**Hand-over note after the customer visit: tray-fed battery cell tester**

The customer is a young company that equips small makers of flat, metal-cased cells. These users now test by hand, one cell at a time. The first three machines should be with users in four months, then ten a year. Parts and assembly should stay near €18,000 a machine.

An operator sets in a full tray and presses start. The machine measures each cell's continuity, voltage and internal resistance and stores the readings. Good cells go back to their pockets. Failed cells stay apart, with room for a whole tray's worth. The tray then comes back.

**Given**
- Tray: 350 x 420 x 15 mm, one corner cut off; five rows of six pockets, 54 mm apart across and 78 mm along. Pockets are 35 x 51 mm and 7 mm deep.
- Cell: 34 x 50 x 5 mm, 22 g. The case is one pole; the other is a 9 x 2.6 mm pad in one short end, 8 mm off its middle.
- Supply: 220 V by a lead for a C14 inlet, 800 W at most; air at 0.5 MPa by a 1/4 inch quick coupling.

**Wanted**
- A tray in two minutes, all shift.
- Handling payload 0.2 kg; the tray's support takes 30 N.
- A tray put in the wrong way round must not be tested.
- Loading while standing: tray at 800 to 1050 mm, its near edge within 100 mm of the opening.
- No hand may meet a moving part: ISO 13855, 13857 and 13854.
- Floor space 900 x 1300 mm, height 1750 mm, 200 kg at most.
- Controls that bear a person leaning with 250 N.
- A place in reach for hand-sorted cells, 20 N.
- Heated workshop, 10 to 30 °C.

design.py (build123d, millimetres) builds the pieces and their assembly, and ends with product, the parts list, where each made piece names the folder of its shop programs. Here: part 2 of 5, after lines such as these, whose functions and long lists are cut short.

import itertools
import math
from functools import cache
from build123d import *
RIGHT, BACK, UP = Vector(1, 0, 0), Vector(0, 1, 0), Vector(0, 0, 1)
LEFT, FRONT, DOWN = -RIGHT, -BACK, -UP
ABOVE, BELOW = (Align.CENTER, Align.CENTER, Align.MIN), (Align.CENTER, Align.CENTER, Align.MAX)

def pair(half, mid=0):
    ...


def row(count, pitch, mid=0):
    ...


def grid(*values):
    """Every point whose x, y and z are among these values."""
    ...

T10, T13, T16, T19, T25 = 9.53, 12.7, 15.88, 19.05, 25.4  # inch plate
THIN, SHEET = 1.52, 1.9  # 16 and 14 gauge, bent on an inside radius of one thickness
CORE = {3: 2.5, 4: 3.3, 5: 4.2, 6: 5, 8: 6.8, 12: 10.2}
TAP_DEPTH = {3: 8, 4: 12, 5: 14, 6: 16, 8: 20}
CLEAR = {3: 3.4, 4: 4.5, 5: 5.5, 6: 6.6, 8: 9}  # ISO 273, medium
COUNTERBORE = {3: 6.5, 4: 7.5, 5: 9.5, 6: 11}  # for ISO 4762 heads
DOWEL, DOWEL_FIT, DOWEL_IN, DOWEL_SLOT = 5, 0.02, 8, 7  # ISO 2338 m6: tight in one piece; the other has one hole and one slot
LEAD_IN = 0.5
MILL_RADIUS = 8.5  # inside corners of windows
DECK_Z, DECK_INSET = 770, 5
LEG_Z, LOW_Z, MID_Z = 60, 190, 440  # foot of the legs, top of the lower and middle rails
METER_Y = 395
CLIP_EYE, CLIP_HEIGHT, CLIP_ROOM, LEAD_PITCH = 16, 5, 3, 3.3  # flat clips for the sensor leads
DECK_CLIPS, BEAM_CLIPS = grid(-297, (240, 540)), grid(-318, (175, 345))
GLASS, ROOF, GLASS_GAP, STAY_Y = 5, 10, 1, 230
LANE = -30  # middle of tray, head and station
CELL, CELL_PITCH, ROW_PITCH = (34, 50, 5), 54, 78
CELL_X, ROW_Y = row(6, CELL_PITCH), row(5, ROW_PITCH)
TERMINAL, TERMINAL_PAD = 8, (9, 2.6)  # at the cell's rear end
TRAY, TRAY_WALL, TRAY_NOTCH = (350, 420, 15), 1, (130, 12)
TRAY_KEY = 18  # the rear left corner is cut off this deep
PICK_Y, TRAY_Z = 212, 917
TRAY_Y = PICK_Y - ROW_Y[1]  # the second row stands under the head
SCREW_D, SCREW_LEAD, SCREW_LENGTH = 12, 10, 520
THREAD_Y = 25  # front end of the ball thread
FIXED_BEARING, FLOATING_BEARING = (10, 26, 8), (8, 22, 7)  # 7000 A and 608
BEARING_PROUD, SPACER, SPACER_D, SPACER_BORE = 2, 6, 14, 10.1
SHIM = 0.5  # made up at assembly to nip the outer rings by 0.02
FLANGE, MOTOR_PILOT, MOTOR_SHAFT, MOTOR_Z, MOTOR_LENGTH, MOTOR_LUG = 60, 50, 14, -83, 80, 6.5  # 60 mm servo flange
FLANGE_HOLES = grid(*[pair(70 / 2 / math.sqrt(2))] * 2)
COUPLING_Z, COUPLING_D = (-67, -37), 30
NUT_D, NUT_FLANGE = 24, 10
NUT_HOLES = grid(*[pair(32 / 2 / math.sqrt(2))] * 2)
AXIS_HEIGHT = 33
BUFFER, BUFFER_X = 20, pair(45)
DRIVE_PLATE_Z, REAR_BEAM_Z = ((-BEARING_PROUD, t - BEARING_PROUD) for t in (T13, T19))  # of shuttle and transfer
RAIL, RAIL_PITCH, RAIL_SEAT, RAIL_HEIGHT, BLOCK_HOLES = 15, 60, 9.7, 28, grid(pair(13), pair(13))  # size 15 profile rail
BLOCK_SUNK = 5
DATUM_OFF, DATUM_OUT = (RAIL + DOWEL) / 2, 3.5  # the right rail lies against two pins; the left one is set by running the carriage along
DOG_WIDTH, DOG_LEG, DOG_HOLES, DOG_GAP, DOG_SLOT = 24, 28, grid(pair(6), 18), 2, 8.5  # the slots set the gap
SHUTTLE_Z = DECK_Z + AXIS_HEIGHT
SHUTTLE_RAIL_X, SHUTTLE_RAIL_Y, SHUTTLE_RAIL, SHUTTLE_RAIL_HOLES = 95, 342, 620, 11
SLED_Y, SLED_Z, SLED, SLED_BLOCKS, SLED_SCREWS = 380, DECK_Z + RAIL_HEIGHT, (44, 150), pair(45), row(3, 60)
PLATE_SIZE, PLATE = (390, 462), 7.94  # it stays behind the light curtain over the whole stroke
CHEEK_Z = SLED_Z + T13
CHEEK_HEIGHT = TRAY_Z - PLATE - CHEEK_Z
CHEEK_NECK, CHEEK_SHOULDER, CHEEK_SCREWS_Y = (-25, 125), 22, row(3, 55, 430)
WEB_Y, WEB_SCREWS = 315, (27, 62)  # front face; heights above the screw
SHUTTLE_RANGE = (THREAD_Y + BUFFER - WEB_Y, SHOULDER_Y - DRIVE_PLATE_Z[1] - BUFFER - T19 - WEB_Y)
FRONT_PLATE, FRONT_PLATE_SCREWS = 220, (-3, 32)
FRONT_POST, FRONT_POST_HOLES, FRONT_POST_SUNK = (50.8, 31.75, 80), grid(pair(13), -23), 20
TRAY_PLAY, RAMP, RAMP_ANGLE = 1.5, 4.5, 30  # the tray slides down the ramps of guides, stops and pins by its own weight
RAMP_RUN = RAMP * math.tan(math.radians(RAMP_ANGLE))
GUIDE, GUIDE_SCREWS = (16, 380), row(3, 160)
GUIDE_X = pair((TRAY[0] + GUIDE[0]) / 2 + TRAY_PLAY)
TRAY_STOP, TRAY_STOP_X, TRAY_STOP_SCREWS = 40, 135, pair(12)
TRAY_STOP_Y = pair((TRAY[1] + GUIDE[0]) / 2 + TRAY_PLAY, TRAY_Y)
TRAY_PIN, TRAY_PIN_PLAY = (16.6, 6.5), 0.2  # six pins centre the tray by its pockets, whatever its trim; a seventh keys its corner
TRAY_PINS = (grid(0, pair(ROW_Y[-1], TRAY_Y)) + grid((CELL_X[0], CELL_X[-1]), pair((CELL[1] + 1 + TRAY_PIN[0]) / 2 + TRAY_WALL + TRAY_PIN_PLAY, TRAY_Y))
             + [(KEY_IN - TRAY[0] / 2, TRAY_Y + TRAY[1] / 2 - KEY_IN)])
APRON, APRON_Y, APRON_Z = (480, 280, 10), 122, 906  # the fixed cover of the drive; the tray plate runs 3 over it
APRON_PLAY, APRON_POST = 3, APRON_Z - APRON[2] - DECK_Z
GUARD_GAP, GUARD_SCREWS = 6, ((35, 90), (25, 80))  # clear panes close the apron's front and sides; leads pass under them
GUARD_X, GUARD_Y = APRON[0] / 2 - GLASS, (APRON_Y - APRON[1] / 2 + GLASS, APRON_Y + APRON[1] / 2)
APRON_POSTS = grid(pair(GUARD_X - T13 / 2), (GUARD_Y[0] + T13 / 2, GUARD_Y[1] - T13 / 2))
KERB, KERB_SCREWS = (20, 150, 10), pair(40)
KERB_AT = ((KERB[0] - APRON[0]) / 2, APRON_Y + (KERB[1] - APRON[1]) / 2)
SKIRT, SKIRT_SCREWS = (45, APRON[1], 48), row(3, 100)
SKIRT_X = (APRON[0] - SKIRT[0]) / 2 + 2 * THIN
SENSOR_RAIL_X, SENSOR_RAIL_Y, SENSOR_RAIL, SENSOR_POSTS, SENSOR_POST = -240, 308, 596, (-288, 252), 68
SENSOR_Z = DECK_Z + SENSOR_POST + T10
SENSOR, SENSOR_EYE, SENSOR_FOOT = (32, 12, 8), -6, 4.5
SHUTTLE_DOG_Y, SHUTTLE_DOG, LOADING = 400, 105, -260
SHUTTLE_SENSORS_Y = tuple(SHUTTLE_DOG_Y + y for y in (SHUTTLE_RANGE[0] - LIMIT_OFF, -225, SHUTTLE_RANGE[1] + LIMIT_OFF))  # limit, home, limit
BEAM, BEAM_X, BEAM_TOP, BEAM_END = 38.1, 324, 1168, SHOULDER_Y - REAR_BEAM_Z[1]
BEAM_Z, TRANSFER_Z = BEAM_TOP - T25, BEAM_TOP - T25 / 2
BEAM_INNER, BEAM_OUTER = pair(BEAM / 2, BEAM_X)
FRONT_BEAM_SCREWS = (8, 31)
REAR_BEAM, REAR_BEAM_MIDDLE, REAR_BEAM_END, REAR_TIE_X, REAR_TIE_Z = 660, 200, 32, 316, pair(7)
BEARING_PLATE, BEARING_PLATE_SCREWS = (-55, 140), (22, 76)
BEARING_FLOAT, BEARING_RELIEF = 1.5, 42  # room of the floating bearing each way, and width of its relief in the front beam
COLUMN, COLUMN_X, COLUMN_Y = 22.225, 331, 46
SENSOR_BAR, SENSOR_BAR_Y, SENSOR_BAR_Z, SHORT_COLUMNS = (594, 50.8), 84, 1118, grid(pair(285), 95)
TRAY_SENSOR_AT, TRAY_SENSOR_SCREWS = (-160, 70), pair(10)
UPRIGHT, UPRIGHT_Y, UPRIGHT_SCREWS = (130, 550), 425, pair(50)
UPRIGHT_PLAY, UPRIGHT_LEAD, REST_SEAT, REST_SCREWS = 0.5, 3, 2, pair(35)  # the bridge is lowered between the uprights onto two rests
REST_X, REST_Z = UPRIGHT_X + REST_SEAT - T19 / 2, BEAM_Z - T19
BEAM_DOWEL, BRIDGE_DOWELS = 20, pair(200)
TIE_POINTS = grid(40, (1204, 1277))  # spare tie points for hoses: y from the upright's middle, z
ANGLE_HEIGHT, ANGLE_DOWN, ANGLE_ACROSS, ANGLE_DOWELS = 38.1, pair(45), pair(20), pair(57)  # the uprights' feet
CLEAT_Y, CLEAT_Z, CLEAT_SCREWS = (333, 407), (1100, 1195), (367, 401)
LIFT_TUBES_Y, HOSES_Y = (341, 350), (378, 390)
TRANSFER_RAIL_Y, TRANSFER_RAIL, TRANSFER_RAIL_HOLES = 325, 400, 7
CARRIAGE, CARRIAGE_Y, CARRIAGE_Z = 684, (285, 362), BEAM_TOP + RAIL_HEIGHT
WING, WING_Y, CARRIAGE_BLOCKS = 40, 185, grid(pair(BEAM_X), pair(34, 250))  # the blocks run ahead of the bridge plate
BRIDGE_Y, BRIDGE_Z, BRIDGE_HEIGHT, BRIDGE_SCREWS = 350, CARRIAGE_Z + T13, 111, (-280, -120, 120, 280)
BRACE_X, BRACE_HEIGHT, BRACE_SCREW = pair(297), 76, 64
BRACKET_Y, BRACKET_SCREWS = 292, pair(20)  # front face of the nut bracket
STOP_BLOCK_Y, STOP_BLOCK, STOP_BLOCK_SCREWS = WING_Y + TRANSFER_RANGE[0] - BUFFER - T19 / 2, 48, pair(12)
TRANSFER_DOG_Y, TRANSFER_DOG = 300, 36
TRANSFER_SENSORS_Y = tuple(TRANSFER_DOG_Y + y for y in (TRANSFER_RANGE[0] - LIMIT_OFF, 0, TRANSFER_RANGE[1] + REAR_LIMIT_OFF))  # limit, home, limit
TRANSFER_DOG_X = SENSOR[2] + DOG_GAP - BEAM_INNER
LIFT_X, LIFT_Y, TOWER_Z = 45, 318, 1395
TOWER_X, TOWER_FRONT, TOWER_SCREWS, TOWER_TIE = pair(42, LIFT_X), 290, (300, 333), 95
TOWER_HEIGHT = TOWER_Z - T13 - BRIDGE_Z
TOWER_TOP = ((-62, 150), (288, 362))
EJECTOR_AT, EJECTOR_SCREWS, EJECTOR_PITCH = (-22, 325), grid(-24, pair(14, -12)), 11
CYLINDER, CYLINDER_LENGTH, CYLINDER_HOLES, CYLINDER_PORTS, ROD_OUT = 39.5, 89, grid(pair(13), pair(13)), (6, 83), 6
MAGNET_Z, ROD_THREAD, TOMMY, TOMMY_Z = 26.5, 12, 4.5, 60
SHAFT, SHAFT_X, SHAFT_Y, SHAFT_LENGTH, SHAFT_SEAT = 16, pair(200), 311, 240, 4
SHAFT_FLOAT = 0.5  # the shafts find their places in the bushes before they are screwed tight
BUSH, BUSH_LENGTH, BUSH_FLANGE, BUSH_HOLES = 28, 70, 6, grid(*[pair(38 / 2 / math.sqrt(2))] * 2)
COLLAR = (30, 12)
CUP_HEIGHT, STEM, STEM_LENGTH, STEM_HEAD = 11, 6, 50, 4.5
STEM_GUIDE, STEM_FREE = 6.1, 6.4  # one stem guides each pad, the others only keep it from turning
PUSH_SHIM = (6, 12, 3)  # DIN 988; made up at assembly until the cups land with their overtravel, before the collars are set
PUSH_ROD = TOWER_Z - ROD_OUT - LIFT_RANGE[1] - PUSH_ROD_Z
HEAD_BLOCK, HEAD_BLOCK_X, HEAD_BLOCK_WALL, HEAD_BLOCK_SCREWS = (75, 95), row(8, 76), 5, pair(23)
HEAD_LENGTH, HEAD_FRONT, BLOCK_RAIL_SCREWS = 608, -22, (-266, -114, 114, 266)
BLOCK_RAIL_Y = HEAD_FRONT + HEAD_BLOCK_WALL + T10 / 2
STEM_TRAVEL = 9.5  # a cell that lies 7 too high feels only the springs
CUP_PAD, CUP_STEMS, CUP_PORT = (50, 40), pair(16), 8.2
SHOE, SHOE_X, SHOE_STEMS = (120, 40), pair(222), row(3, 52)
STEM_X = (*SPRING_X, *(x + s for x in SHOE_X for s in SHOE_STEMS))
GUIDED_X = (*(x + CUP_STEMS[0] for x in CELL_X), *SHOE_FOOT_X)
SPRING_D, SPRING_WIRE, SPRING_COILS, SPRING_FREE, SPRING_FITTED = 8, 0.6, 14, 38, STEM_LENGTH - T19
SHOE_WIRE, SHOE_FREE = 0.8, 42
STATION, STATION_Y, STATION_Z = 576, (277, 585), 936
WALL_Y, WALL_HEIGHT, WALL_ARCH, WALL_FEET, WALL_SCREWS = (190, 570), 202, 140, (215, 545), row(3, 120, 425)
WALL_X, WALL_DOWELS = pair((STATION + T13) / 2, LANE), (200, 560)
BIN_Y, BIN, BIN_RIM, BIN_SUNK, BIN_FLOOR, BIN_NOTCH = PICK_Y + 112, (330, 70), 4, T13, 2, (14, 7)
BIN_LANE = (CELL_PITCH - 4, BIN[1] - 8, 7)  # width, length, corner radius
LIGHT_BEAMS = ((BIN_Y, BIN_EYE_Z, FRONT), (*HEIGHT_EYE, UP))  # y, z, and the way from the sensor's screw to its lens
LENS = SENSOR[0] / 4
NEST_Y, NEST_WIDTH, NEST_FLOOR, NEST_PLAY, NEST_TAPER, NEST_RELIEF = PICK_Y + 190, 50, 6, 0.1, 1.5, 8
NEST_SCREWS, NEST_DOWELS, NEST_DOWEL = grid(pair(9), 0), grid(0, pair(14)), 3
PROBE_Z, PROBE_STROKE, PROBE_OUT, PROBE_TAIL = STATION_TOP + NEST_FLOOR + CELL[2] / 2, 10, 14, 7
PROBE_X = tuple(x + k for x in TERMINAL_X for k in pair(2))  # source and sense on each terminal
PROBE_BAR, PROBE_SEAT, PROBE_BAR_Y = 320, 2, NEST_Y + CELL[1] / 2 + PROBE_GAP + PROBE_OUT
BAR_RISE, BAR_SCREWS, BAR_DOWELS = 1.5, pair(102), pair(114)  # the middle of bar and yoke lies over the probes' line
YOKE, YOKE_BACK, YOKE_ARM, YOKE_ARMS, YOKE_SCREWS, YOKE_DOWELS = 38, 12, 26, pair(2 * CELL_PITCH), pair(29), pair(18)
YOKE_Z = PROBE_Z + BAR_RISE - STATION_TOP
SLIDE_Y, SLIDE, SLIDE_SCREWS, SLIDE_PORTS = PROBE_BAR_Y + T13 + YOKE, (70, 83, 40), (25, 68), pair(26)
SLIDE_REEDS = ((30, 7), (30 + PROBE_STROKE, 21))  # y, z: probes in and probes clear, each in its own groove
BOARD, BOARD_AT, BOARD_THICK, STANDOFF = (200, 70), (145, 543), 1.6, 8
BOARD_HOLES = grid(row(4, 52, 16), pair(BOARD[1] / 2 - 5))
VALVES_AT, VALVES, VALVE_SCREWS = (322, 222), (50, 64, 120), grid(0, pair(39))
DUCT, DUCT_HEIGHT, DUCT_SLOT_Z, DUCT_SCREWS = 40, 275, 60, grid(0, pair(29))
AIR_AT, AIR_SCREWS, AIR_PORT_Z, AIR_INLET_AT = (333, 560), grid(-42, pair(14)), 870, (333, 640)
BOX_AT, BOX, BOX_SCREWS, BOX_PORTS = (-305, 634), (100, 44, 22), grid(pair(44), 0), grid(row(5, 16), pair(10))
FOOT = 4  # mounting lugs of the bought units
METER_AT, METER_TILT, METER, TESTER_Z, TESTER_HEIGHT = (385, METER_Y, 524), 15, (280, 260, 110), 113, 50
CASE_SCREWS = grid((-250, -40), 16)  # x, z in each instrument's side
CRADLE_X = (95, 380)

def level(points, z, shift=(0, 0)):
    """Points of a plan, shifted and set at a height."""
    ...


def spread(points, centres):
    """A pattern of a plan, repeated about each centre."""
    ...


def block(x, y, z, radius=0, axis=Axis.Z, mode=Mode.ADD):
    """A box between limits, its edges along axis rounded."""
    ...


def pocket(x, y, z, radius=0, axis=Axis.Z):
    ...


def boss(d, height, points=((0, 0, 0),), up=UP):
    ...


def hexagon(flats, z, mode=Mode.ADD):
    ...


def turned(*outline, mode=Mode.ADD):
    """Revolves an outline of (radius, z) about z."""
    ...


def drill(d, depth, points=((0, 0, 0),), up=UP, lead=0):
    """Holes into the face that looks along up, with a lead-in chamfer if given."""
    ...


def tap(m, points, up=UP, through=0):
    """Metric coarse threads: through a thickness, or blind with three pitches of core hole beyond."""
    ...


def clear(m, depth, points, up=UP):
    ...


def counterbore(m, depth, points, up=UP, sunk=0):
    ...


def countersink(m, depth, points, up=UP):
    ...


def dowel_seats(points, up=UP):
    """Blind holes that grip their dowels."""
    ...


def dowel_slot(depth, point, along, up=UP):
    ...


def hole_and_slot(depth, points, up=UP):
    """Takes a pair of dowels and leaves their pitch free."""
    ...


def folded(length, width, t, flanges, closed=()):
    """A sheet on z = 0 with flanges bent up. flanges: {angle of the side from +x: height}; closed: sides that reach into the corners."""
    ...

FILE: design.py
@cache
def make_coupling():
    low, high = COUPLING_Z
    with BuildPart() as coupling:
        turned((MOTOR_SHAFT / 2, low), (COUPLING_D / 2, low), (COUPLING_D / 2, low + 11), (COUPLING_D / 2 - 1, low + 11),
               (COUPLING_D / 2 - 1, high - 11), (COUPLING_D / 2, high - 11), (COUPLING_D / 2, high), (4, high), (4, high - 15), (MOTOR_SHAFT / 2, high - 15))
        drill(4, COUPLING_D / 2, grid(0, COUPLING_D / 2, (low + 5.5, high - 5.5)), BACK)
    return coupling.part


@cache
def make_servo_motor():
    with BuildPart() as motor:
        block(pair(FLANGE / 2), pair(FLANGE / 2), (-MOTOR_LENGTH, 0), 4)
        for x, y in grid(pair(FLANGE / 2), pair(FLANGE / 2)):
            pocket(pair(10, x), pair(10, y), (-MOTOR_LENGTH, -MOTOR_LUG), 4)
        boss(MOTOR_PILOT - 0.02, 3)
        drill(MOTOR_SHAFT + 0.1, 40, [(0, 0, 3)])
        drill(24.1, 10.2, [(0, 0, -9.9)])
        clear(5, MOTOR_LUG, level(FLANGE_HOLES, 0))
        for z in (-44, -62):  # keyed plugs of winding and encoder
            block((FLANGE / 2, FLANGE / 2 + 12), pair(10), pair(7, z), 2, Axis.X)
    return motor.part


@cache
def make_servo_shaft():
    with BuildPart() as shaft:
        r = MOTOR_SHAFT / 2
        turned((0, -36), (r, -36), (r, -20), (12, -20), (12, -10), (r, -10), (r, 29.5), (r - 0.5, 30), (0, 30))
        pocket(pair(r), (r - 0.5, r), (12, 30))
    return shaft.part


@cache
def make_drive_housing():
    front = -BEARING_PROUD
    with BuildPart() as housing:
        block(pair(FLANGE / 2), pair(FLANGE / 2), (MOTOR_Z, front))
        pocket(pair(20), pair(FLANGE / 2), (MOTOR_Z + 11, -20), MILL_RADIUS, Axis.Y)
        drill(21, 18, [(0, 0, front)])
        drill(FIXED_BEARING[1], 2 * FIXED_BEARING[2] + front, [(0, 0, front)], lead=LEAD_IN)  # H7
        drill(34, 14, [(0, 0, MOTOR_Z)], DOWN)
        drill(MOTOR_PILOT, 4, [(0, 0, MOTOR_Z)], DOWN, LEAD_IN)  # H7
        tap(5, level(FLANGE_HOLES, front))
        tap(5, level(FLANGE_HOLES, MOTOR_Z), DOWN)
    return housing.part


def fixed_seat(rear, front):
    """A drive plate clamps the fixed bearings' outer rings and carries the housing and the rear buffers."""
    drill(21, front - rear, [(0, 0, front)])
    drill(FIXED_BEARING[1], BEARING_PROUD + SHIM, [(0, 0, rear)], DOWN, LEAD_IN)  # H7
    clear(5, front - rear, level(FLANGE_HOLES, front))
    tap(6, grid(BUFFER_X, 0, front), through=front - rear)


def floating_seat(room=1):
    """Its plate is screwed tight with the nut run up to it."""
    drill(FLOATING_BEARING[1], FLOATING_BEARING[2] + room, up=DOWN, lead=LEAD_IN)  # H7
    drill(16, 12, up=DOWN)


def nut_seat():
    """Its carrier is screwed tight with the nut run up to the fixed bearing."""
    drill(NUT_D, T19, lead=LEAD_IN)  # H7
    tap(4, level(NUT_HOLES, 0), through=T19)


def rail_section(length, play=0, mode=Mode.ADD):
    w, n = RAIL / 2 + play, RAIL / 2 - 2 + play
    flank = [(w, 0), (w, 7), (n, 9), (n, 10), (w, 12), (w, RAIL + play)]
    with BuildSketch(Plane.XZ, mode=Mode.PRIVATE) as section:
        Polygon(*flank, *[(-x, z) for x, z in flank[::-1]], align=None)
    extrude(section.sketch, amount=length / 2, both=True, mode=mode)


def profile_rail(length, holes):
    with BuildPart() as rail:
        rail_section(length)
        counterbore(4, RAIL, grid(0, row(holes, RAIL_PITCH), RAIL), sunk=RAIL - RAIL_SEAT)
    return rail.part


def make_shuttle_rail():
    return profile_rail(SHUTTLE_RAIL, SHUTTLE_RAIL_HOLES)


def make_transfer_rail():
    return profile_rail(TRANSFER_RAIL, TRANSFER_RAIL_HOLES)


@cache
def make_rail_block():
    with BuildPart() as carriage:
        block(pair(17), pair(19.7), (4.3, RAIL_HEIGHT))
        block(pair(16.5), pair(30.7), (4.3, RAIL_HEIGHT - 1))  # end caps with wipers
        rail_section(62, 0.08, Mode.SUBTRACT)
        drill(4, 5, level(BLOCK_HOLES, RAIL_HEIGHT))
    return carriage.part


@cache
def make_buffer():
    with BuildPart() as buffer:
        turned((0, -10), (3, -10), (3, 0), (10, 0), (10, BUFFER - 2), (8, BUFFER), (0, BUFFER))
    return buffer.part


@cache
def make_flat_sensor():
    with BuildPart() as sensor:
        block(pair(SENSOR[0] / 2), pair(SENSOR[1] / 2), (0, SENSOR_FOOT))
        block((0, SENSOR[0] / 2), pair(SENSOR[1] / 2), (0, SENSOR[2]))
        clear(3, SENSOR_FOOT, [(SENSOR_EYE, 0, SENSOR_FOOT)])
    return sensor.part


def make_reflector():
    with BuildPart() as reflector:
        block(pair(SENSOR[0] / 2), pair(SENSOR[1] / 2), (0, SENSOR_FOOT), 2)
        clear(3, SENSOR_FOOT, [(SENSOR_EYE, 0, SENSOR_FOOT)])
    return reflector.part


def dog(length):
    """A steel flag; its screwed leg stands at x = -length / 2."""
    with BuildPart() as flag:
        folded(length, DOG_WIDTH, SHEET, {180: DOG_LEG})
        with BuildSketch(Plane.YZ.offset(-length / 2)):
            with Locations(*DOG_HOLES):
                SlotOverall(DOG_SLOT, CLEAR[4], rotation=90)
        extrude(amount=SHEET, mode=Mode.SUBTRACT)
    return flag.part


# ================================================================ A1, tray shuttle
def make_shuttle_drive_plate():
    with BuildPart() as plate:
        block(pair(60), pair(AXIS_HEIGHT), DRIVE_PLATE_Z)
        fixed_seat(*DRIVE_PLATE_Z)
        tap(6, grid(BUFFER_X, -AXIS_HEIGHT, sum(DRIVE_PLATE_Z) / 2), FRONT)
    return plate.part


def make_shuttle_front_plate():
    with BuildPart() as plate:
        block(pair(FRONT_PLATE / 2), (-17, 65), (0, T16))
        pocket(pair(75), (19, 55), (0, T16), MILL_RADIUS)
        floating_seat()
        tap(6, grid(BUFFER_X, 0, T16), through=T16)
        for side in (LEFT, RIGHT):
            tap(5, grid(side.X * FRONT_PLATE / 2, FRONT_PLATE_SCREWS, T16 / 2), side)
    return plate.part


def make_front_post():
    width, depth, height = FRONT_POST
    with BuildPart() as post:
        block(pair(width / 2), (-depth, 0), (0, height))
        counterbore(6, height, level(FRONT_POST_HOLES, height), sunk=FRONT_POST_SUNK)
        clear(5, width, [(width / 2, -T16 / 2, AXIS_HEIGHT + z) for z in FRONT_PLATE_SCREWS], RIGHT)
    return post.part


def make_shuttle_foot():
    with BuildPart() as foot:
        block(pair(SLED[0] / 2), pair(SLED[1] / 2), (0, T13), 2)
        counterbore(4, T13, level(spread(BLOCK_HOLES, grid(0, SLED_BLOCKS)), T13), sunk=BLOCK_SUNK)
        counterbore(5, T13, grid(0, SLED_SCREWS, 0), DOWN)
    return foot.part


def make_shuttle_cheek():
    """Its shoulder runs under the apron, and its neck in the apron's slot."""
    foot, top, shoulder, (front, rear) = SLED[1] / 2, CHEEK_HEIGHT, CHEEK_HEIGHT - CHEEK_SHOULDER, CHEEK_NECK
    with BuildPart() as cheek:
        with BuildSketch(Plane.YZ) as outline:
            Polygon((-foot, 0), (foot, 0), (rear, shoulder), (rear, top), (front, top), (front, shoulder), (-foot, shoulder), align=None)
            fillet(outline.vertices().sort_by_distance((front, shoulder))[0], MILL_RADIUS)
        extrude(amount=T13 / 2, both=True)
        tap(5, grid(0, SLED_SCREWS, 0), DOWN)
        tap(5, [(0, y - SLED_Y, top) for y in CHEEK_SCREWS_Y])
        clear(5, T13, [(T13 / 2, WEB_Y + T19 / 2 - SLED_Y, SHUTTLE_Z + z - CHEEK_Z) for z in WEB_SCREWS], RIGHT)
        tap(4, [(T13 / 2, SHUTTLE_DOG_Y + y - SLED_Y, SENSOR_Z + SENSOR[2] + DOG_GAP + z - CHEEK_Z) for y, z in DOG_HOLES], RIGHT, T13)
    return cheek.part


def make_nut_web():
    half = SHUTTLE_RAIL_X - T13 / 2
    with BuildPart() as web:
        block(pair(half), (15, 75), (-T19, 0))
        block(pair(58), (-22, 15), (-T19, 0))
        fillet([e for e in web.edges().filter_by(Axis.Z).group_by(Axis.Y)[1] if abs(e.center().X) < half - 1], MILL_RADIUS)
        nut_seat()
        for side in (LEFT, RIGHT):
            tap(5, grid(side.X * half, WEB_SCREWS, -T19 / 2), side)
    return web.part


LOCATOR_SCREWS = spread(grid(0, GUIDE_SCREWS), grid(GUIDE_X, TRAY_Y)) + spread(grid(TRAY_STOP_SCREWS, 0), grid(TRAY_STOP_X, TRAY_STOP_Y))
SKIRT_HOLES, KERB_HOLES = grid(0, SKIRT_SCREWS), grid(0, KERB_SCREWS)


def make_tray_plate():
    with BuildPart() as plate:
        block(pair(PLATE_SIZE[0] / 2), pair(PLATE_SIZE[1] / 2, TRAY_Y), (-PLATE, 0), 6)
        countersink(5, PLATE, grid(pair(SHUTTLE_RAIL_X), CHEEK_SCREWS_Y, 0))
        tap(4, level(LOCATOR_SCREWS + TRAY_PINS, 0), through=PLATE)
    return plate.part


def locator(length, screws):
    """A strip along y with a ramp on each long edge."""
    flank = [(GUIDE[0] / 2, 0), (GUIDE[0] / 2, T13 - RAMP), (GUIDE[0] / 2 - RAMP_RUN, T13)]
    with BuildPart() as strip:
        with BuildSketch(Plane.XZ):
            Polygon(*flank, *[(-x, z) for x, z in flank[::-1]], align=None)
        extrude(amount=length / 2, both=True)
        countersink(4, T13, grid(0, screws, T13))
    return strip.part


def make_tray_guide():
    return locator(GUIDE[1], GUIDE_SCREWS)


def make_tray_stop():
    return locator(TRAY_STOP, TRAY_STOP_SCREWS)


def make_tray_pin():
    r, height = TRAY_PIN[0] / 2, TRAY_PIN[1]
    with BuildPart() as pin:
        turned((0, 0), (r, 0), (r, height - RAMP), (r - RAMP_RUN, height), (0, height))
        countersink(4, height, [(0, 0, height)])
    return pin.part


def make_apron():
    """Covers the front of the drive. The tray plate hides the ends of its slots whenever the cheeks come near them."""
    width, depth, thick = APRON
    end = SLED_Y + CHEEK_NECK[0] + SHUTTLE_RANGE[0] - 4 * APRON_PLAY
    with BuildPart() as apron:
        block(pair(width / 2), pair(depth / 2, APRON_Y), (-thick, 0), 2)
        for x in pair(SHUTTLE_RAIL_X):
            pocket(pair(T13 / 2 + APRON_PLAY, x), (end, end + depth), (-thick, 0), MILL_RADIUS)
        countersink(4, thick, level(APRON_POSTS, 0))
        tap(4, level(SKIRT_HOLES, 0, (SKIRT_X, APRON_Y)) + level(KERB_HOLES, 0, KERB_AT), through=thick)
    return apron.part


def make_apron_post():
    with BuildPart() as post:
        Box(T13, T13, APRON_POST, align=ABOVE)
        tap(4, [(0, 0, APRON_POST)])
        tap(4, [(0, 0, 0)], DOWN)
        tap(4, grid(0, -T13 / 2, GUARD_SCREWS[0]), FRONT, T13)
        tap(4, grid(T13 / 2, 0, GUARD_SCREWS[1]), RIGHT, T13)
    return post.part


def make_apron_kerb():
    with BuildPart() as kerb:
        block(pair(KERB[0] / 2), pair(KERB[1] / 2), (0, KERB[2]), 2)
        clear(4, KERB[2], level(KERB_HOLES, KERB[2]))
    return kerb.part


def guard_pane(length, span, screws):
    """Reaches over two posts whose outer faces are span apart; y counts from the deck."""
    with BuildPart() as pane:
        block(pair(length / 2), (GUARD_GAP, APRON_POST), (0, GLASS), 2)
        clear(4, GLASS, grid(pair((span - T13) / 2), screws, GLASS))
    return pane.part


def make_front_guard():
    return guard_pane(APRON[0], 2 * GUARD_X, GUARD_SCREWS[0])


def make_side_guard():
    return guard_pane(APRON[1] - GLASS, APRON[1] - GLASS, GUARD_SCREWS[1])


def make_shuttle_skirt():
    with BuildPart() as skirt:
        folded(*SKIRT[:2], THIN, {0: SKIRT[2]})
        clear(4, THIN, level(SKIRT_HOLES, THIN))
    return skirt.part


def make_shuttle_dog():
    return dog(SHUTTLE_DOG)


def tray_form(inset):
    """The tray's upper skin, or with its wall as inset the lower one."""
    width, length, height = TRAY
    with BuildPart() as form:
        block(pair(width / 2 - inset), pair(length / 2 - inset), (0, height - inset), 10 - inset)
        with BuildSketch():
            with Locations(Pos(0, -length / 2), Pos(0, length / 2) * Rot(Z=180)):
                Trapezoid(TRAY_NOTCH[0] + 2 * inset, TRAY_NOTCH[1] + inset, 50, align=(Align.CENTER, Align.MIN))
            with Locations((-width / 2, length / 2)):
                Rectangle(2 * (TRAY_KEY + inset), 2 * (TRAY_KEY + inset), rotation=45)
        extrude(amount=height, mode=Mode.SUBTRACT)
        with BuildSketch(Plane.XY.offset(8 - inset)):
            with Locations(*grid(0, ROW_Y)):
                RectangleRounded(width - 32 + 2 * inset, CELL[1] + 8 + 2 * inset, 3)
        extrude(amount=height, mode=Mode.SUBTRACT)
        with BuildSketch(Plane.XY.offset(TRAY_WALL - inset)):
            with Locations(*grid(CELL_X, ROW_Y)):
                Rectangle(CELL[0] + 1 + 2 * inset, CELL[1] + 1 + 2 * inset)
        extrude(amount=height, mode=Mode.SUBTRACT)
    return form.part


def make_cell_tray():
    upper, lower = tray_form(0), tray_form(TRAY_WALL)
    with BuildPart() as tray:
        add(upper)
        add(lower, mode=Mode.SUBTRACT)
    return tray.part


@cache
def make_test_cell():
    with BuildPart() as cell:
        block(pair(CELL[0] / 2), pair(CELL[1] / 2), (0, CELL[2]), 1.5, Axis.Y)
        with BuildSketch(Plane.XZ.offset(-CELL[1] / 2)):
            with Locations((-TERMINAL, CELL[2] / 2)):
                SlotOverall(TERMINAL_PAD[0] + 1, TERMINAL_PAD[1] + 1)
                SlotOverall(*TERMINAL_PAD, mode=Mode.SUBTRACT)
        extrude(amount=0.5, mode=Mode.SUBTRACT)
    return cell.part


def make_sensor_rail():
    with BuildPart() as rail:
        Box(T19, SENSOR_RAIL, T10, align=BELOW)
        clear(5, T10, grid(0, SENSOR_POSTS, 0))
        tap(3, [(0, y - SENSOR_RAIL_Y, 0) for y in SHUTTLE_SENSORS_Y], through=T10)
    return rail.part


def rod(d, length, m):
    """A round bar with a tapped hole in each end."""
    with BuildPart() as bar:
        boss(d, length)
        chamfer(bar.edges().filter_by(GeomType.CIRCLE), LEAD_IN)
        tap(m, [(0, 0, length)])
        tap(m, [(0, 0, 0)], DOWN)
    return bar.part


def make_sensor_post():
    return rod(T13, SENSOR_POST, 5)


# ================================================================ A2, bridge and row transfer
def make_column():
    return rod(COLUMN, BEAM_Z - DECK_Z, 8)


def make_short_column():
    return rod(COLUMN, SENSOR_BAR_Z - DECK_Z, 8)


def make_sensor_bar():
    with BuildPart() as bar:
        Box(*SENSOR_BAR, T16, align=ABOVE)
        clear(8, T16, level(SHORT_COLUMNS, T16, (0, -SENSOR_BAR_Y)))
        clear(4, T16, level(grid(TRAY_SENSOR_SCREWS, -SENSOR_BAR_Y), T16, TRAY_SENSOR_AT))
    return bar.part


def make_tray_sensor():
    with BuildPart() as sensor:
        block(pair(16), pair(10), (-24, 0), 2)
        boss(8, 20, [(-16, 0, -19)], LEFT)
        drill(12, 1, [(4, 0, -24)], DOWN)
        drill(4, 11, grid(TRAY_SENSOR_SCREWS, 0, 0))
    return sensor.part


def make_upright():
    """The beam's rest stands on the lower flank of the groove in its inner face."""
    ledge = REST_Z - DECK_Z
    with BuildPart() as upright:
        Box(T16, *UPRIGHT, align=ABOVE)
        chamfer(upright.edges().filter_by(Axis.Y).group_by(Axis.Z)[-1].sort_by(Axis.X)[0], UPRIGHT_LEAD)
        pocket(pair(REST_SEAT, -T16 / 2), pair(UPRIGHT[0] / 2), (ledge, ledge + T19 + UPRIGHT_PLAY))
        clear(6, T16, grid(T16 / 2, REST_SCREWS, ledge + T19 / 2), RIGHT)
        tap(6, [(T16 / 2, y, z - DECK_Z) for y, z in TIE_POINTS], RIGHT, T16)
        tap(8, grid(T16 / 2, ANGLE_ACROSS, ANGLE_HEIGHT / 2), RIGHT, T16)
        tap(4, [(T16 / 2, y - UPRIGHT_Y, z - DECK_Z) for y, z in grid(CLEAT_SCREWS, CLEAT_Z)], RIGHT, T16)
    return upright.part


def make_upright_foot():
    with BuildPart() as foot:
        Box(T25, UPRIGHT[0], ANGLE_HEIGHT, align=ABOVE)
        clear(8, ANGLE_HEIGHT, grid(0, ANGLE_DOWN, ANGLE_HEIGHT))
        clear(8, T25, grid(T25 / 2, ANGLE_ACROSS, ANGLE_HEIGHT / 2), RIGHT)
        dowel_seats(grid(0, ANGLE_DOWELS, 0), DOWN)
    return foot.part


def make_beam_rest():
    """The right beam's dowel enters the hole; on the left the rest is turned round and offers the slot."""
    with BuildPart() as rest:
        Box(T19, UPRIGHT[0], T19, align=ABOVE)
        clear(6, T19, grid(0, UPRIGHT_SCREWS, T19))
        tap(6, grid(T19 / 2, REST_SCREWS, T19 / 2), RIGHT, T19)
        drill(DOWEL + DOWEL_FIT, T19, [(0, BEAM_DOWEL, T19)], lead=LEAD_IN)
        dowel_slot(DOWEL_IN + 2, (0, -BEAM_DOWEL, T19), RIGHT)
    return rest.part


def make_hose_cleat():
    start = CLEAT_Y[0]
    with BuildPart() as cleat:
        block((0, T16), (0, CLEAT_Y[1] - start), pair(10), 2)
        drill(8.5, 20, [(T16 / 2, y - start, 10) for y in HOSES_Y])
        drill(6.5, 20, [(T16 / 2, y - start, 10) for y in LIFT_TUBES_Y])
        clear(4, T16, [(T16, y - start, 0) for y in CLEAT_SCREWS], RIGHT)
    return cleat.part


TRANSFER_DATUM = grid(BEAM_X - DATUM_OFF, pair(150, TRANSFER_RAIL_Y))


def side_beam(out):
    seat = out.X * (REST_X - BEAM_X)
    with BuildPart() as beam:
        block(pair(BEAM / 2), (THREAD_Y, BEAM_END), pair(T25 / 2))
        clear(8, T25, [(out.X * (COLUMN_X - BEAM_X), COLUMN_Y, T25 / 2)])
        tap(4, grid(0, row(TRANSFER_RAIL_HOLES, RAIL_PITCH, TRANSFER_RAIL_Y), T25 / 2))
        tap(5, grid(STOP_BLOCK_SCREWS, STOP_BLOCK_Y, T25 / 2))
        clear(5, BEAM, [(BEAM / 2, THREAD_Y + y, 0) for y in FRONT_BEAM_SCREWS], RIGHT)
        tap(5, grid(out.X * (REAR_TIE_X - BEAM_X), BEAM_END, REAR_TIE_Z), BACK)
        tap(6, [(seat, UPRIGHT_Y + y, -T25 / 2) for y in UPRIGHT_SCREWS], DOWN)
        dowel_seats([(seat, UPRIGHT_Y + BEAM_DOWEL, -T25 / 2)], DOWN)
        if out is LEFT:
            tap(3, grid(BEAM / 2, TRANSFER_SENSORS_Y, 0), RIGHT)
            tap(4, level(BEAM_CLIPS, -T25 / 2, (BEAM_X - CLIP_EYE, 0)), DOWN)
        else:
            dowel_seats(level(TRANSFER_DATUM, T25 / 2, (-BEAM_X, 0)))
    return beam.part


def make_left_beam():
    return side_beam(LEFT)


def make_right_beam():
    return side_beam(RIGHT)


def make_front_beam():
    with BuildPart() as beam:
        block(pair(BEAM_INNER), (0, BEAM), pair(T25 / 2))
        pocket(pair(BEARING_RELIEF / 2, LANE), (-BEAM, BEARING_FLOAT), pair(T25), MILL_RADIUS)
        drill(SCREW_D + 3, BEAM, [(LANE, 0, 0)], FRONT)
        tap(5, [(LANE + x, 0, 0) for x in BEARING_PLATE_SCREWS], FRONT)
        for side in (LEFT, RIGHT):
            tap(5, grid(side.X * BEAM_INNER, FRONT_BEAM_SCREWS, 0), side)
    return beam.part


def make_bearing_plate():
    with BuildPart() as plate:
        block(BEARING_PLATE, pair(16), (0, T16))
        floating_seat(BEARING_FLOAT)
        counterbore(5, T16, grid(BEARING_PLATE_SCREWS, 0, T16))
    return plate.part


def make_transfer_drive_plate():
    """The bridge's rear beam."""
    (left, right), (start, end) = pair(REAR_BEAM / 2, -LANE), pair(REAR_BEAM_MIDDLE / 2)
    edge = [(left, REAR_BEAM_END / 2), (start, AXIS_HEIGHT), (end, AXIS_HEIGHT), (right, REAR_BEAM_END / 2)]
    with BuildPart() as plate:
        with BuildSketch(Plane.XY.offset(REAR_BEAM_Z[0])):
            Polygon(*[(x, -y) for x, y in edge], *edge[::-1], align=None)
        extrude(amount=T19)
        fixed_seat(*REAR_BEAM_Z)
        drill(COUNTERBORE[5], T19 - T13, level(FLANGE_HOLES, REAR_BEAM_Z[1]))
        clear(5, T19, grid(pair(REAR_TIE_X, -LANE), REAR_TIE_Z, REAR_BEAM_Z[1]))
    return plate.part

def make_stop_block():
    with BuildPart() as stop:
        Box(BEAM, T19, STOP_BLOCK, align=ABOVE)
        clear(5, STOP_BLOCK, grid(STOP_BLOCK_SCREWS, 0, STOP_BLOCK))
        tap(6, [(0, T19 / 2, RAIL_HEIGHT + T13 / 2)], BACK, T19)
    return stop.part


CARRIAGE_SCREWS = spread(BLOCK_HOLES, CARRIAGE_BLOCKS)
SHAFTS = [(LANE + x, SHAFT_Y) for x in SHAFT_X]


def make_carriage_plate():
    """The origin lies under the bridge plate."""
    own, (tip, front, rear) = (0, -BRIDGE_Y), (y - BRIDGE_Y for y in (WING_Y, *CARRIAGE_Y))
    with BuildPart() as plate:
        block(pair(CARRIAGE / 2), (tip, rear), (0, T13), 2)
        pocket(pair(CARRIAGE / 2 - WING), (2 * tip, front), (0, T13), MILL_RADIUS)
        counterbore(4, T13, level(CARRIAGE_SCREWS, T13, own), sunk=BLOCK_SUNK)
        clear(6, T13, grid(BRIDGE_SCREWS, 0, T13) + grid(BRACE_X, -(T13 + T19) / 2, T13))
        hole_and_slot(T13, grid(BRIDGE_DOWELS, 0, T13))
        clear(5, T13, level(grid(BRACKET_SCREWS, BRACKET_Y + T19 / 2), T13, (LANE, -BRIDGE_Y)))
        counterbore(5, T13, level(grid(TOWER_X, TOWER_SCREWS), 0, own), DOWN)
        drill(BUSH, T13, level(SHAFTS, T13, own), lead=LEAD_IN)  # H7
        tap(4, level(spread(BUSH_HOLES, SHAFTS), T13, own), through=T13)
        tap(4, [(TRANSFER_DOG_X + x, TRANSFER_DOG_Y + y - BRIDGE_Y, T13) for y, x in DOG_HOLES], through=T13)
        drill(16, T13, level([(LIFT_X, LIFT_Y)], T13, own))
    return plate.part


def make_nut_bracket():
    with BuildPart() as bracket:
        block(pair(56), (-22, CARRIAGE_Z - TRANSFER_Z), (-T19, 0))
        nut_seat()
        tap(5, grid(BRACKET_SCREWS, CARRIAGE_Z - TRANSFER_Z, -T19 / 2), BACK)
    return bracket.part


def make_bridge_plate():
    with BuildPart() as plate:
        Box(CARRIAGE, T13, BRIDGE_HEIGHT, align=ABOVE)
        tap(6, grid(BRIDGE_SCREWS, 0, 0), DOWN)
        dowel_seats(grid(BRIDGE_DOWELS, 0, 0), DOWN)
        clear(5, T13, grid(TOWER_X, T13 / 2, TOWER_TIE), BACK)
        tap(6, grid(BRACE_X, T13 / 2, BRACE_SCREW), BACK, T13)
    return plate.part


def make_bridge_brace():
    with BuildPart() as brace:
        Box(T25, T19, BRACE_HEIGHT, align=ABOVE)
        clear(6, T19, [(0, -T19 / 2, BRACE_SCREW)], FRONT)
        tap(6, [(0, 0, 0)], DOWN)
    return brace.part


def make_transfer_dog():
    return dog(TRANSFER_DOG)


# ================================================================ A3, lift and head
def make_tower_plate():
    depth = BRIDGE_Y - T13 / 2 - TOWER_FRONT
    with BuildPart() as plate:
        block(pair(T13 / 2), (0, depth), (0, TOWER_HEIGHT))
        for z, up in ((0, DOWN), (TOWER_HEIGHT, UP)):
            tap(5, [(0, y - TOWER_FRONT, z) for y in TOWER_SCREWS], up)
        tap(5, [(0, depth, TOWER_TIE)], BACK)
    return plate.part


def make_tower_top():
    """The origin lies under the cylinder."""
    (left, right), (front, rear) = TOWER_TOP
    own = (-LIFT_X, -LIFT_Y)
    with BuildPart() as plate:
        block((left - LIFT_X, right - LIFT_X), (front - LIFT_Y, rear - LIFT_Y), (-T13, 0), 2)
        drill(16, T13)
        clear(5, T13, level(CYLINDER_HOLES, 0))
        counterbore(5, T13, level(grid(TOWER_X, TOWER_SCREWS), 0, own))
        clear(4, T13, level(spread(EJECTOR_SCREWS, [EJECTOR_AT]), 0, own))
    return plate.part


def make_lift_cylinder():
    with BuildPart() as body:
        block(pair(CYLINDER / 2), pair(CYLINDER / 2), (0, CYLINDER_LENGTH), 4)
        for x, y in ((-CYLINDER / 2, 0), *grid(0, pair(CYLINDER / 2))):  # sensor grooves
            pocket(pair(3, x), pair(3, y), (0, CYLINDER_LENGTH))
        drill(10.1, CYLINDER_LENGTH - 10, up=DOWN)
        drill(5, 10, level(CYLINDER_HOLES, 0), DOWN)
        drill(5, 10, level(CYLINDER_HOLES, CYLINDER_LENGTH))
        drill(5, 6, grid(CYLINDER / 2, 0, CYLINDER_PORTS), RIGHT)
    return body.part


def make_piston_rod():
    with BuildPart() as piston:
        boss(10, CYLINDER_LENGTH - 10 + ROD_OUT)
        for x in pair(5.5):
            pocket(pair(1, x), pair(5), (0, ROD_OUT - 1))
        drill(6, ROD_THREAD, up=DOWN)
    return piston.part


@cache
def make_reed_switch():
    with BuildPart() as switch:
        Box(22, 6, 4, align=ABOVE)
    return switch.part


@cache
def make_flow_control():
    """A meter-out elbow; the tube leaves along +x."""
    with BuildPart() as elbow:
        boss(5, 4, up=DOWN)
        hexagon(8, (0, 4))
        turned((0, 4), (5, 4), (5, 19), (2, 19), (2, 23), (3.5, 23), (3.5, 27), (0, 27))
        boss(9.6, 21, [(0, 0, 12)], RIGHT)
        drill(6, 14, [(21, 0, 12)], RIGHT)
    return elbow.part


def make_ejector_bank():
    with BuildPart() as bank:
        block(pair(40), pair(35), (0, 18))
        for x in row(6, EJECTOR_PITCH):
            block(pair(5, x), (-35, 30), (18, 46))
            block(pair(4, x), (-20, 14), (46, 58))  # valves and vacuum switch
        boss(9, 6, grid(row(6, EJECTOR_PITCH), -35, 32), FRONT)
        drill(4, 5, grid(row(6, EJECTOR_PITCH), -41, 32), FRONT)
        boss(12, 6, grid((18, 32), -35, 9), FRONT)  # air inlet and multicore plug
        drill(4, 10, level(EJECTOR_SCREWS, 0), DOWN)
    return bank.part


def make_push_rod():
    blank = rod(T13, PUSH_ROD, 6)
    with BuildPart() as bar:
        add(blank)
        drill(TOMMY, T13, [(0, T13 / 2, TOMMY_Z)], BACK)  # for the bar that tightens it against the piston rod
    return bar.part


def make_push_rod_shim():
    with BuildPart() as pack:
        boss(*PUSH_SHIM[1:])
        drill(PUSH_SHIM[0], PUSH_SHIM[2], up=DOWN)
    return pack.part


def make_ball_bush():
    with BuildPart() as bush:
        bore, r, top = SHAFT / 2 + 0.01, BUSH / 2 - 0.01, BUSH_LENGTH - BUSH_FLANGE
        turned((bore, -BUSH_FLANGE), (24, -BUSH_FLANGE), (24, 0), (r, 0), (r, top - 0.5), (r - 0.5, top), (bore, top))
        counterbore(4, BUSH_FLANGE, level(BUSH_HOLES, -BUSH_FLANGE), DOWN, 4)
    return bush.part


def make_guide_shaft():
    with BuildPart() as shaft:
        boss(SHAFT - 0.02, SHAFT_LENGTH)
        chamfer(shaft.edges().filter_by(GeomType.CIRCLE), LEAD_IN)
        drill(8, TAP_DEPTH[8], up=DOWN)
    return shaft.part


def make_stop_collar():
    with BuildPart() as collar:
        boss(*COLLAR)
        drill(SHAFT, COLLAR[1], up=DOWN)
        drill(6, COLLAR[0] / 2, [(0, -COLLAR[0] / 2, COLLAR[1] / 2)], FRONT)
    return collar.part


def make_head_bar():
    rear, half = LIFT_Y - PICK_Y, SHAFT_X[1] + 15
    with BuildPart() as bar:
        block(pair(HEAD_LENGTH / 2), (HEAD_FRONT, 18), (0, T19))
        block(pair(half), (18, rear + 15), (0, T19))
        fillet([e for e in bar.edges().filter_by(Axis.Z) if abs(e.center().X) < half + 1], MILL_RADIUS)
        for side in (-1, 1):
            pocket((side * 10, side * (half - 28)), (18, rear - 15), (0, T19), MILL_RADIUS)
        drill(STEM_GUIDE, T19, grid(GUIDED_X, 0, T19), lead=0.3)
        drill(STEM_FREE, T19, [(x, 0, T19) for x in STEM_X if x not in GUIDED_X], lead=0.3)
        clear(3, T19, grid(BLOCK_RAIL_SCREWS, BLOCK_RAIL_Y, T19))
        clear(8, T19, grid(SHAFT_X, SHAFT_Y - PICK_Y, T19))
        drill(SHAFT + SHAFT_FLOAT, SHAFT_SEAT, grid(SHAFT_X, SHAFT_Y - PICK_Y, T19), lead=LEAD_IN)
        clear(6, T19, [(LIFT_X - LANE, rear, T19)])
    return bar.part


HEAD_BLOCK_HOLES = tuple(x + s for x in HEAD_BLOCK_X for s in HEAD_BLOCK_SCREWS)


def make_block_rail():
    with BuildPart() as rail:
        Box(HEAD_LENGTH - 2, T10, T10, align=ABOVE)
        tap(3, grid(BLOCK_RAIL_SCREWS, 0, T10), through=T10)
        tap(3, grid(HEAD_BLOCK_HOLES, -T10 / 2, T10 / 2), FRONT, T10)
    return rail.part


def make_head_block():
    """Covers the stems' heads and ends their travel."""
    width, depth = HEAD_BLOCK
    with BuildPart() as cap:
        block(pair(width / 2), (0, depth), (0, T16))
        pocket(pair(width / 2), (HEAD_BLOCK_WALL, 32), (0, T10))
        pocket(pair(width / 2), (15, 32), (0, STEM_HEAD + STEM_TRAVEL))
        pocket(pair(width / 2 - HEAD_BLOCK_WALL), (40, depth - HEAD_BLOCK_WALL), (0, T10), MILL_RADIUS)
        clear(3, HEAD_BLOCK_WALL, grid(HEAD_BLOCK_SCREWS, 0, T10 / 2), FRONT)
    return cap.part


def make_cup_pad():
    rear = CUP_PAD[1] / 2
    with BuildPart() as pad:
        block(pair(CUP_PAD[0] / 2), pair(rear), (0, T13), 2)
        tap(5, grid(CUP_STEMS, 0, T13), through=T13)
        drill(5, 5.8, up=DOWN)  # M5 port of the cup
        drill(CORE[5], 9.5, up=DOWN)
        drill(5, 6, [(0, rear, CUP_PORT)], BACK)  # M5 port of the tube
        drill(CORE[5], rear, [(0, rear, CUP_PORT)], BACK)
    return pad.part


def make_tray_shoe():
    """Holds the tray's rim down while the cups take the cells."""
    with BuildPart() as shoe:
        block(pair(SHOE[0] / 2), pair(SHOE[1] / 2), (0, T13), 2)
        tap(5, grid(SHOE_STEMS, 0, T13), through=T13)
    return shoe.part


def make_shoe_rubber():
    with BuildPart() as foot:
        Cone(4.2, 5, 3, align=BELOW)
    return foot.part


def make_stem():
    r = STEM / 2 - 0.015
    with BuildPart() as stem:
        turned((0, -9.5), (2, -9.5), (2.5, -9), (2.5, 0), (r, 0), (r, STEM_LENGTH), (5, STEM_LENGTH), (5, STEM_LENGTH + STEM_HEAD), (0, STEM_LENGTH + STEM_HEAD))
        hexagon(3, (STEM_LENGTH + 2, STEM_LENGTH + STEM_HEAD), Mode.SUBTRACT)
    return stem.part


def coil(wire):
    with BuildPart() as spring:
        boss(SPRING_D, SPRING_FITTED)
        drill(SPRING_D - 2 * wire, SPRING_FITTED, up=DOWN)
    return spring.part


def make_stem_spring():
    return coil(SPRING_WIRE)


def make_shoe_spring():
    return coil(SHOE_WIRE)


def make_cup_fitting():
    with BuildPart() as fitting:
        turned((0, -6.5), (2, -6.5), (2.6, -4.8), (2, -4.8), (2, 0), (2.5, 0), (2.5, 4.5), (0, 4.5))
        hexagon(8, (-3, 0))
        drill(2, 11, [(0, 0, 4.5)])
    return fitting.part


def make_suction_cup():
    with BuildPart() as cup:
        turned((2, -3), (2, -4.8), (2.6, -4.8), (2, -6.5), (2, -9.2), (5, -9.2), (7.5, -CUP_HEIGHT), (7.5, 0.4 - CUP_HEIGHT), (5.9, -8), (3.6, -5.8), (3.6, -3))
    return cup.part


@cache
def push_fitting(tube):
    with BuildPart() as fitting:
        boss(5, 4, up=DOWN)
        hexagon(tube + 6, (0, 4))
        boss(tube + 5.6, 16.7)
        drill(tube, 15, [(0, 0, 16.7)])
        drill(2.5, 21, [(0, 0, 16.7)])
    return fitting.part


# ================================================================ A4 and test station
def make_station_cheek():
    front, rear = (y - NEST_Y for y in WALL_Y)
    with BuildPart() as cheek:
        block(pair(T13 / 2), (front, rear), (0, WALL_HEIGHT))
        pocket(pair(T13 / 2), (front + 45, rear - 45), pair(WALL_ARCH), 12, Axis.X)
        tap(6, [(0, y - NEST_Y, 0) for y in WALL_FEET], DOWN)
        clear(5, T13, [(T13 / 2, y - NEST_Y, STATION_Z + T13 / 2 - DECK_Z) for y in WALL_SCREWS], RIGHT)
        tap(6, [(0, 0, WALL_HEIGHT)])
        dowel_seats([(0, y - NEST_Y, 0) for y in WALL_DOWELS], DOWN)
        tap(3, [Vector(T13 / 2, y - NEST_Y, z - DECK_Z) + way * (SENSOR_EYE - LENS) for y, z, way in LIGHT_BEAMS], RIGHT, T13)
    return cheek.part


def make_station_plate():
    """The origin lies between the middle nests."""
    with BuildPart() as plate:
        block(pair(STATION / 2), tuple(y - NEST_Y for y in STATION_Y), (-T13, 0))
        pocket(pair(BIN[0] / 2 + 0.5), pair(BIN[1] / 2 + 0.5, BIN_Y - NEST_Y), (-T13, 0), MILL_RADIUS)
        pocket((25 - STATION / 2, -55), (45, STATION_Y[1] - 25 - NEST_Y), (-T13, 0), 12)
        tap(3, level(spread(NEST_SCREWS, grid(CELL_X, 0)), 0), through=T13)
        drill(NEST_DOWEL - DOWEL_FIT, T13, level(spread(NEST_DOWELS, grid(CELL_X, 0)), 0))
        countersink(5, T13, level(grid(0, SLIDE_SCREWS), -T13, (0, SLIDE_Y - NEST_Y)), DOWN)
        tap(3, level(BOARD_HOLES, 0, (BOARD_AT[0] - LANE, BOARD_AT[1] - NEST_Y)), through=T13)
        for side in (LEFT, RIGHT):
            tap(5, [(side.X * STATION / 2, y - NEST_Y, -T13 / 2) for y in WALL_SCREWS], side)
    return plate.part


def make_test_nest():
    side, end = CELL[0] / 2 + NEST_PLAY, CELL[1] / 2 + NEST_PLAY
    with BuildPart() as nest:
        block(pair(NEST_WIDTH / 2), (-end - 8, CELL[1] / 2), (0, T13))
        pocket(pair(side), (-end, end), (NEST_FLOOR, T13))
        pocket(pair(NEST_WIDTH / 2), (-end, NEST_RELIEF - end), (NEST_FLOOR, T13))  # relief for the cell's corners
        top = nest.edges().group_by(Axis.Z)[-1]
        chamfer([top.sort_by_distance(p)[0] for p in ((-side, 4, T13), (side, 4, T13), (0, -end, T13))], NEST_TAPER)
        counterbore(3, NEST_FLOOR, level(NEST_SCREWS, NEST_FLOOR))
        drill(NEST_DOWEL + DOWEL_FIT, NEST_FLOOR, level(NEST_DOWELS, NEST_FLOOR))
    return nest.part


def make_reject_bin():
    """Hangs by its rim, which lies on z = 0, and lifts out while the head stands over the nests. A beam crosses all lanes in the notch."""
    with BuildPart() as tub:
        block(pair(BIN[0] / 2), pair(BIN[1] / 2), (-BIN_SUNK, 0), MILL_RADIUS)
        block(pair(BIN[0] / 2 + BIN_RIM), pair(BIN[1] / 2 + BIN_RIM), (0, T25 - BIN_SUNK), MILL_RADIUS)
        for x in CELL_X:
            pocket(pair(BIN_LANE[0] / 2, x), pair(BIN_LANE[1] / 2), (BIN_FLOOR - BIN_SUNK, T25), BIN_LANE[2])
        pocket(pair(BIN[0]), pair(BIN_NOTCH[0] / 2), (BIN_NOTCH[1], T25))
    return tub.part


def make_probe_bar():
    with BuildPart() as bar:
        block(pair(PROBE_BAR / 2), (0, T13), pair(T13 / 2, BAR_RISE))
        drill(PROBE_SEAT, T13, grid(PROBE_X, 0, 0), FRONT)
        clear(4, T13, grid(BAR_SCREWS, 0, BAR_RISE), FRONT)
        hole_and_slot(T13, grid(BAR_DOWELS, 0, BAR_RISE), FRONT)
    return bar.part


def make_test_probe():
    """Its socket has a press ring and a collar, which seats on z = 0."""
    tail = -T13 - PROBE_TAIL
    with BuildPart() as probe:
        turned((0, tail), (0.5, tail), (0.5, -T13), (0.99, -T13), (0.99, -5), (1.01, -4), (1.01, -1), (0.99, -1), (0.99, 0),
               (1.3, 0), (1.3, PROBE_OUT - 5), (0.65, PROBE_OUT - 5), (0.65, PROBE_OUT - 0.6), (0, PROBE_OUT))
    return probe.part


def make_probe_yoke():
    half = YOKE_ARMS[1]
    with BuildPart() as yoke:
        block(pair(half + YOKE_ARM / 2), (0, YOKE), pair(T13 / 2))
        pocket(pair(half - YOKE_ARM / 2), (-YOKE, YOKE - YOKE_BACK), pair(T13 / 2), MILL_RADIUS)
        tap(4, grid(BAR_SCREWS, 0, 0), FRONT)
        dowel_seats(grid(BAR_DOWELS, 0, 0), FRONT)
        clear(5, YOKE_BACK, grid(YOKE_SCREWS, YOKE, 0), BACK)
        drill(DOWEL - DOWEL_FIT, YOKE_BACK, grid(YOKE_DOWELS, YOKE, 0), BACK, LEAD_IN)
    return yoke.part


def make_slide_body():
    width, length, _ = SLIDE
    with BuildPart() as body:
        block(pair(width / 2), (10, length), (0, 28))
        drill(10.1, 60, grid(pair(20), 10, 14), FRONT)
        drill(5, 10, grid(0, SLIDE_SCREWS, 0), DOWN)
        drill(5, 6, grid(SLIDE_PORTS, length, 12), BACK)
        for _, z in SLIDE_REEDS:  # sensor grooves
            pocket(pair(3, -width / 2), (10, length), pair(3, z))
    return body.part


def make_slide_table():
    width, length, height = SLIDE
    stop = length + PROBE_STROKE
    with BuildPart() as table:
        block(pair(width / 2), (0, 10), (1, height))
        block(pair(width / 2), (0, length), (28.1, height))
        block(pair(8), (length, stop + 8), (28.1, height))
        block(pair(8), (stop + 3, stop + 8), (14, height))
        boss(6, 14, [(0, stop, 21)], BACK)  # stop screw
        boss(10, 55, grid(pair(20), 10, 14), BACK)
        drill(5, 10, grid(YOKE_SCREWS, 0, YOKE_Z), FRONT)
        hole_and_slot(DOWEL_IN + 1, grid(YOKE_DOWELS, 0, YOKE_Z), FRONT)
    return table.part


def make_relay_board():
    with BuildPart() as board:
        Box(*BOARD, BOARD_THICK, align=ABOVE)
        drill(3.2, BOARD_THICK, level(BOARD_HOLES, BOARD_THICK))
    return board.part


def make_board_standoff():
    with BuildPart() as standoff:
        hexagon(5.5, (0, STANDOFF))
        boss(3, 6, up=DOWN)
        drill(3, 6, [(0, 0, STANDOFF)])
    return standoff.part


# ================================================================ air, instruments and controls
def make_valve_manifold():
    width, depth, height = VALVES
    with BuildPart() as valves:
        block(pair(width / 2), pair(depth / 2 + 14), (0, FOOT), 3)
        block(pair(width / 2), pair(depth / 2), (0, height), 2)
        for x, y in grid(pair(width / 2), pair(11)) + grid(0, pair(depth / 2)):  # seams between the valves
            pocket(pair(1.5, x), pair(1.5, y), (20, height))
        drill(6, 12, grid(pair(12), pair(20), height))
        drill(8, 12, grid(11, depth / 2, (65, AIR_PORT_Z - DECK_Z)), BACK)
        for x in pair(14):  # plugs of the dump valve and of the 5/2 valves
            block(pair(8, x), (-depth / 2 - 10, -depth / 2), (70, 100), 2, Axis.Y)
        boss(14, 18, [(-width / 2, -22, 60)], LEFT)  # knob of the reducer in the lift's down line
        clear(5, FOOT, level(VALVE_SCREWS, FOOT))
    return valves.part


def make_air_unit():
    port = AIR_PORT_Z - DECK_Z
    with BuildPart() as unit:
        block((-52, -20), pair(22), (0, FOOT))
        block((-20 - FOOT, -20), pair(22), (0, port + 20))
        block(pair(20), pair(22), pair(20, port))
        turned((0, 14), (5, 14), (5, 24), (16, 32), (16, port), (14, port), (14, port + 56), (12, port + 60), (0, port + 60))  # bowl and knob
        boss(30, 14, [(20, 0, port)], RIGHT)  # gauge with pressure switch
        for side in (FRONT, BACK):
            drill(8, 12, [(0, side.Y * 22, port)], side)
        clear(5, FOOT, level(AIR_SCREWS, FOOT))
    return unit.part


def make_air_inlet():
    with BuildPart() as inlet:
        turned((0, -T13 - 12), (5.5, -T13 - 12), (5.5, -T13), (6, -T13), (6, 14), (4, 16), (4, 19), (5.5, 21), (4, 23), (4, 30), (0, 30))  # ISO 6150 B, 1/4 inch
        hexagon(17, (0, 7))
        drill(5, T13 + 42, [(0, 0, 30)])
        drill(8, 10, [(0, 0, -T13 - 12)], DOWN)
    return inlet.part


def make_cable_duct():
    with BuildPart() as duct:
        block(pair(DUCT / 2), pair(DUCT / 2 + 16), (0, FOOT), 3)
        block(pair(DUCT / 2), pair(DUCT / 2), (0, DUCT_HEIGHT), 2)
        pocket(pair(DUCT / 2 - 2), pair(DUCT / 2 - 2), (0, DUCT_HEIGHT))
        pocket((0, DUCT / 2), pair(4), pair(10, DUCT_SLOT_Z), 3, Axis.X)
        clear(5, FOOT, level(DUCT_SCREWS, FOOT))
    return duct.part


def make_sensor_box():
    with BuildPart() as box:
        block(pair(BOX[0] / 2), pair(BOX[1] / 2), (0, BOX[2]), 5)
        boss(10, 12, level(BOX_PORTS, BOX[2]))  # M8 plugs
        clear(4, BOX[2], level(BOX_SCREWS, BOX[2]))
    return box.part


def instrument_case(height):
    """The front's lower edge lies on the y axis."""
    depth, width, _ = METER
    with BuildPart() as case:
        block((-depth, 0), pair(width / 2), (0, height), 4, Axis.X)
        pocket((-3, 0), pair(width / 2 - 6), (6, height - 6))
        for side in (FRONT, BACK):
            drill(4, 8, [(x, side.Y * width / 2, z) for x, z in CASE_SCREWS], side)
        for y in row(3, 50, -50):  # plugs of the measuring lead, the serial link and the mains
            block((-depth - 12, -depth), pair(14, y), pair(9, height - 22), 2, Axis.X)
    return case.part


def instrument_front(height):
    with BuildPart() as front:
        block((-3, -1), pair(METER[1] / 2 - 6), (6, height - 6))
    return front.part


def keypad(y, z):
    with BuildPart() as keys:
        block((-1, -0.5), (y[0] - 7, y[-1] + 7), (z[0] - 5, z[-1] + 5))
        with Locations(*grid(0.5, y, z)):
            Box(2, 13, 9)
    return keys.part


def make_battery_meter():
    return instrument_case(METER[2])


def make_meter_front():
    return instrument_front(METER[2])


def make_meter_display():
    with BuildPart() as display:
        block((-1, 0), (-25, 75), (56, 98))
    return display.part


def make_meter_keys():
    return keypad(row(4, 19, 80), row(3, 14, 30))


def make_continuity_tester():
    return instrument_case(TESTER_HEIGHT)


def make_tester_front():
    return instrument_front(TESTER_HEIGHT)


def make_tester_keys():
    return keypad(row(2, 19, 95), row(2, 14, 25))


METER_PLACE = Pos(METER_AT) * Rot(Y=-METER_TILT)
TESTER_PLACE = METER_PLACE * Pos(Z=TESTER_Z)
CRADLE_PLACE = Pos(sum(CRADLE_X) / 2, METER_Y, MID_Z)
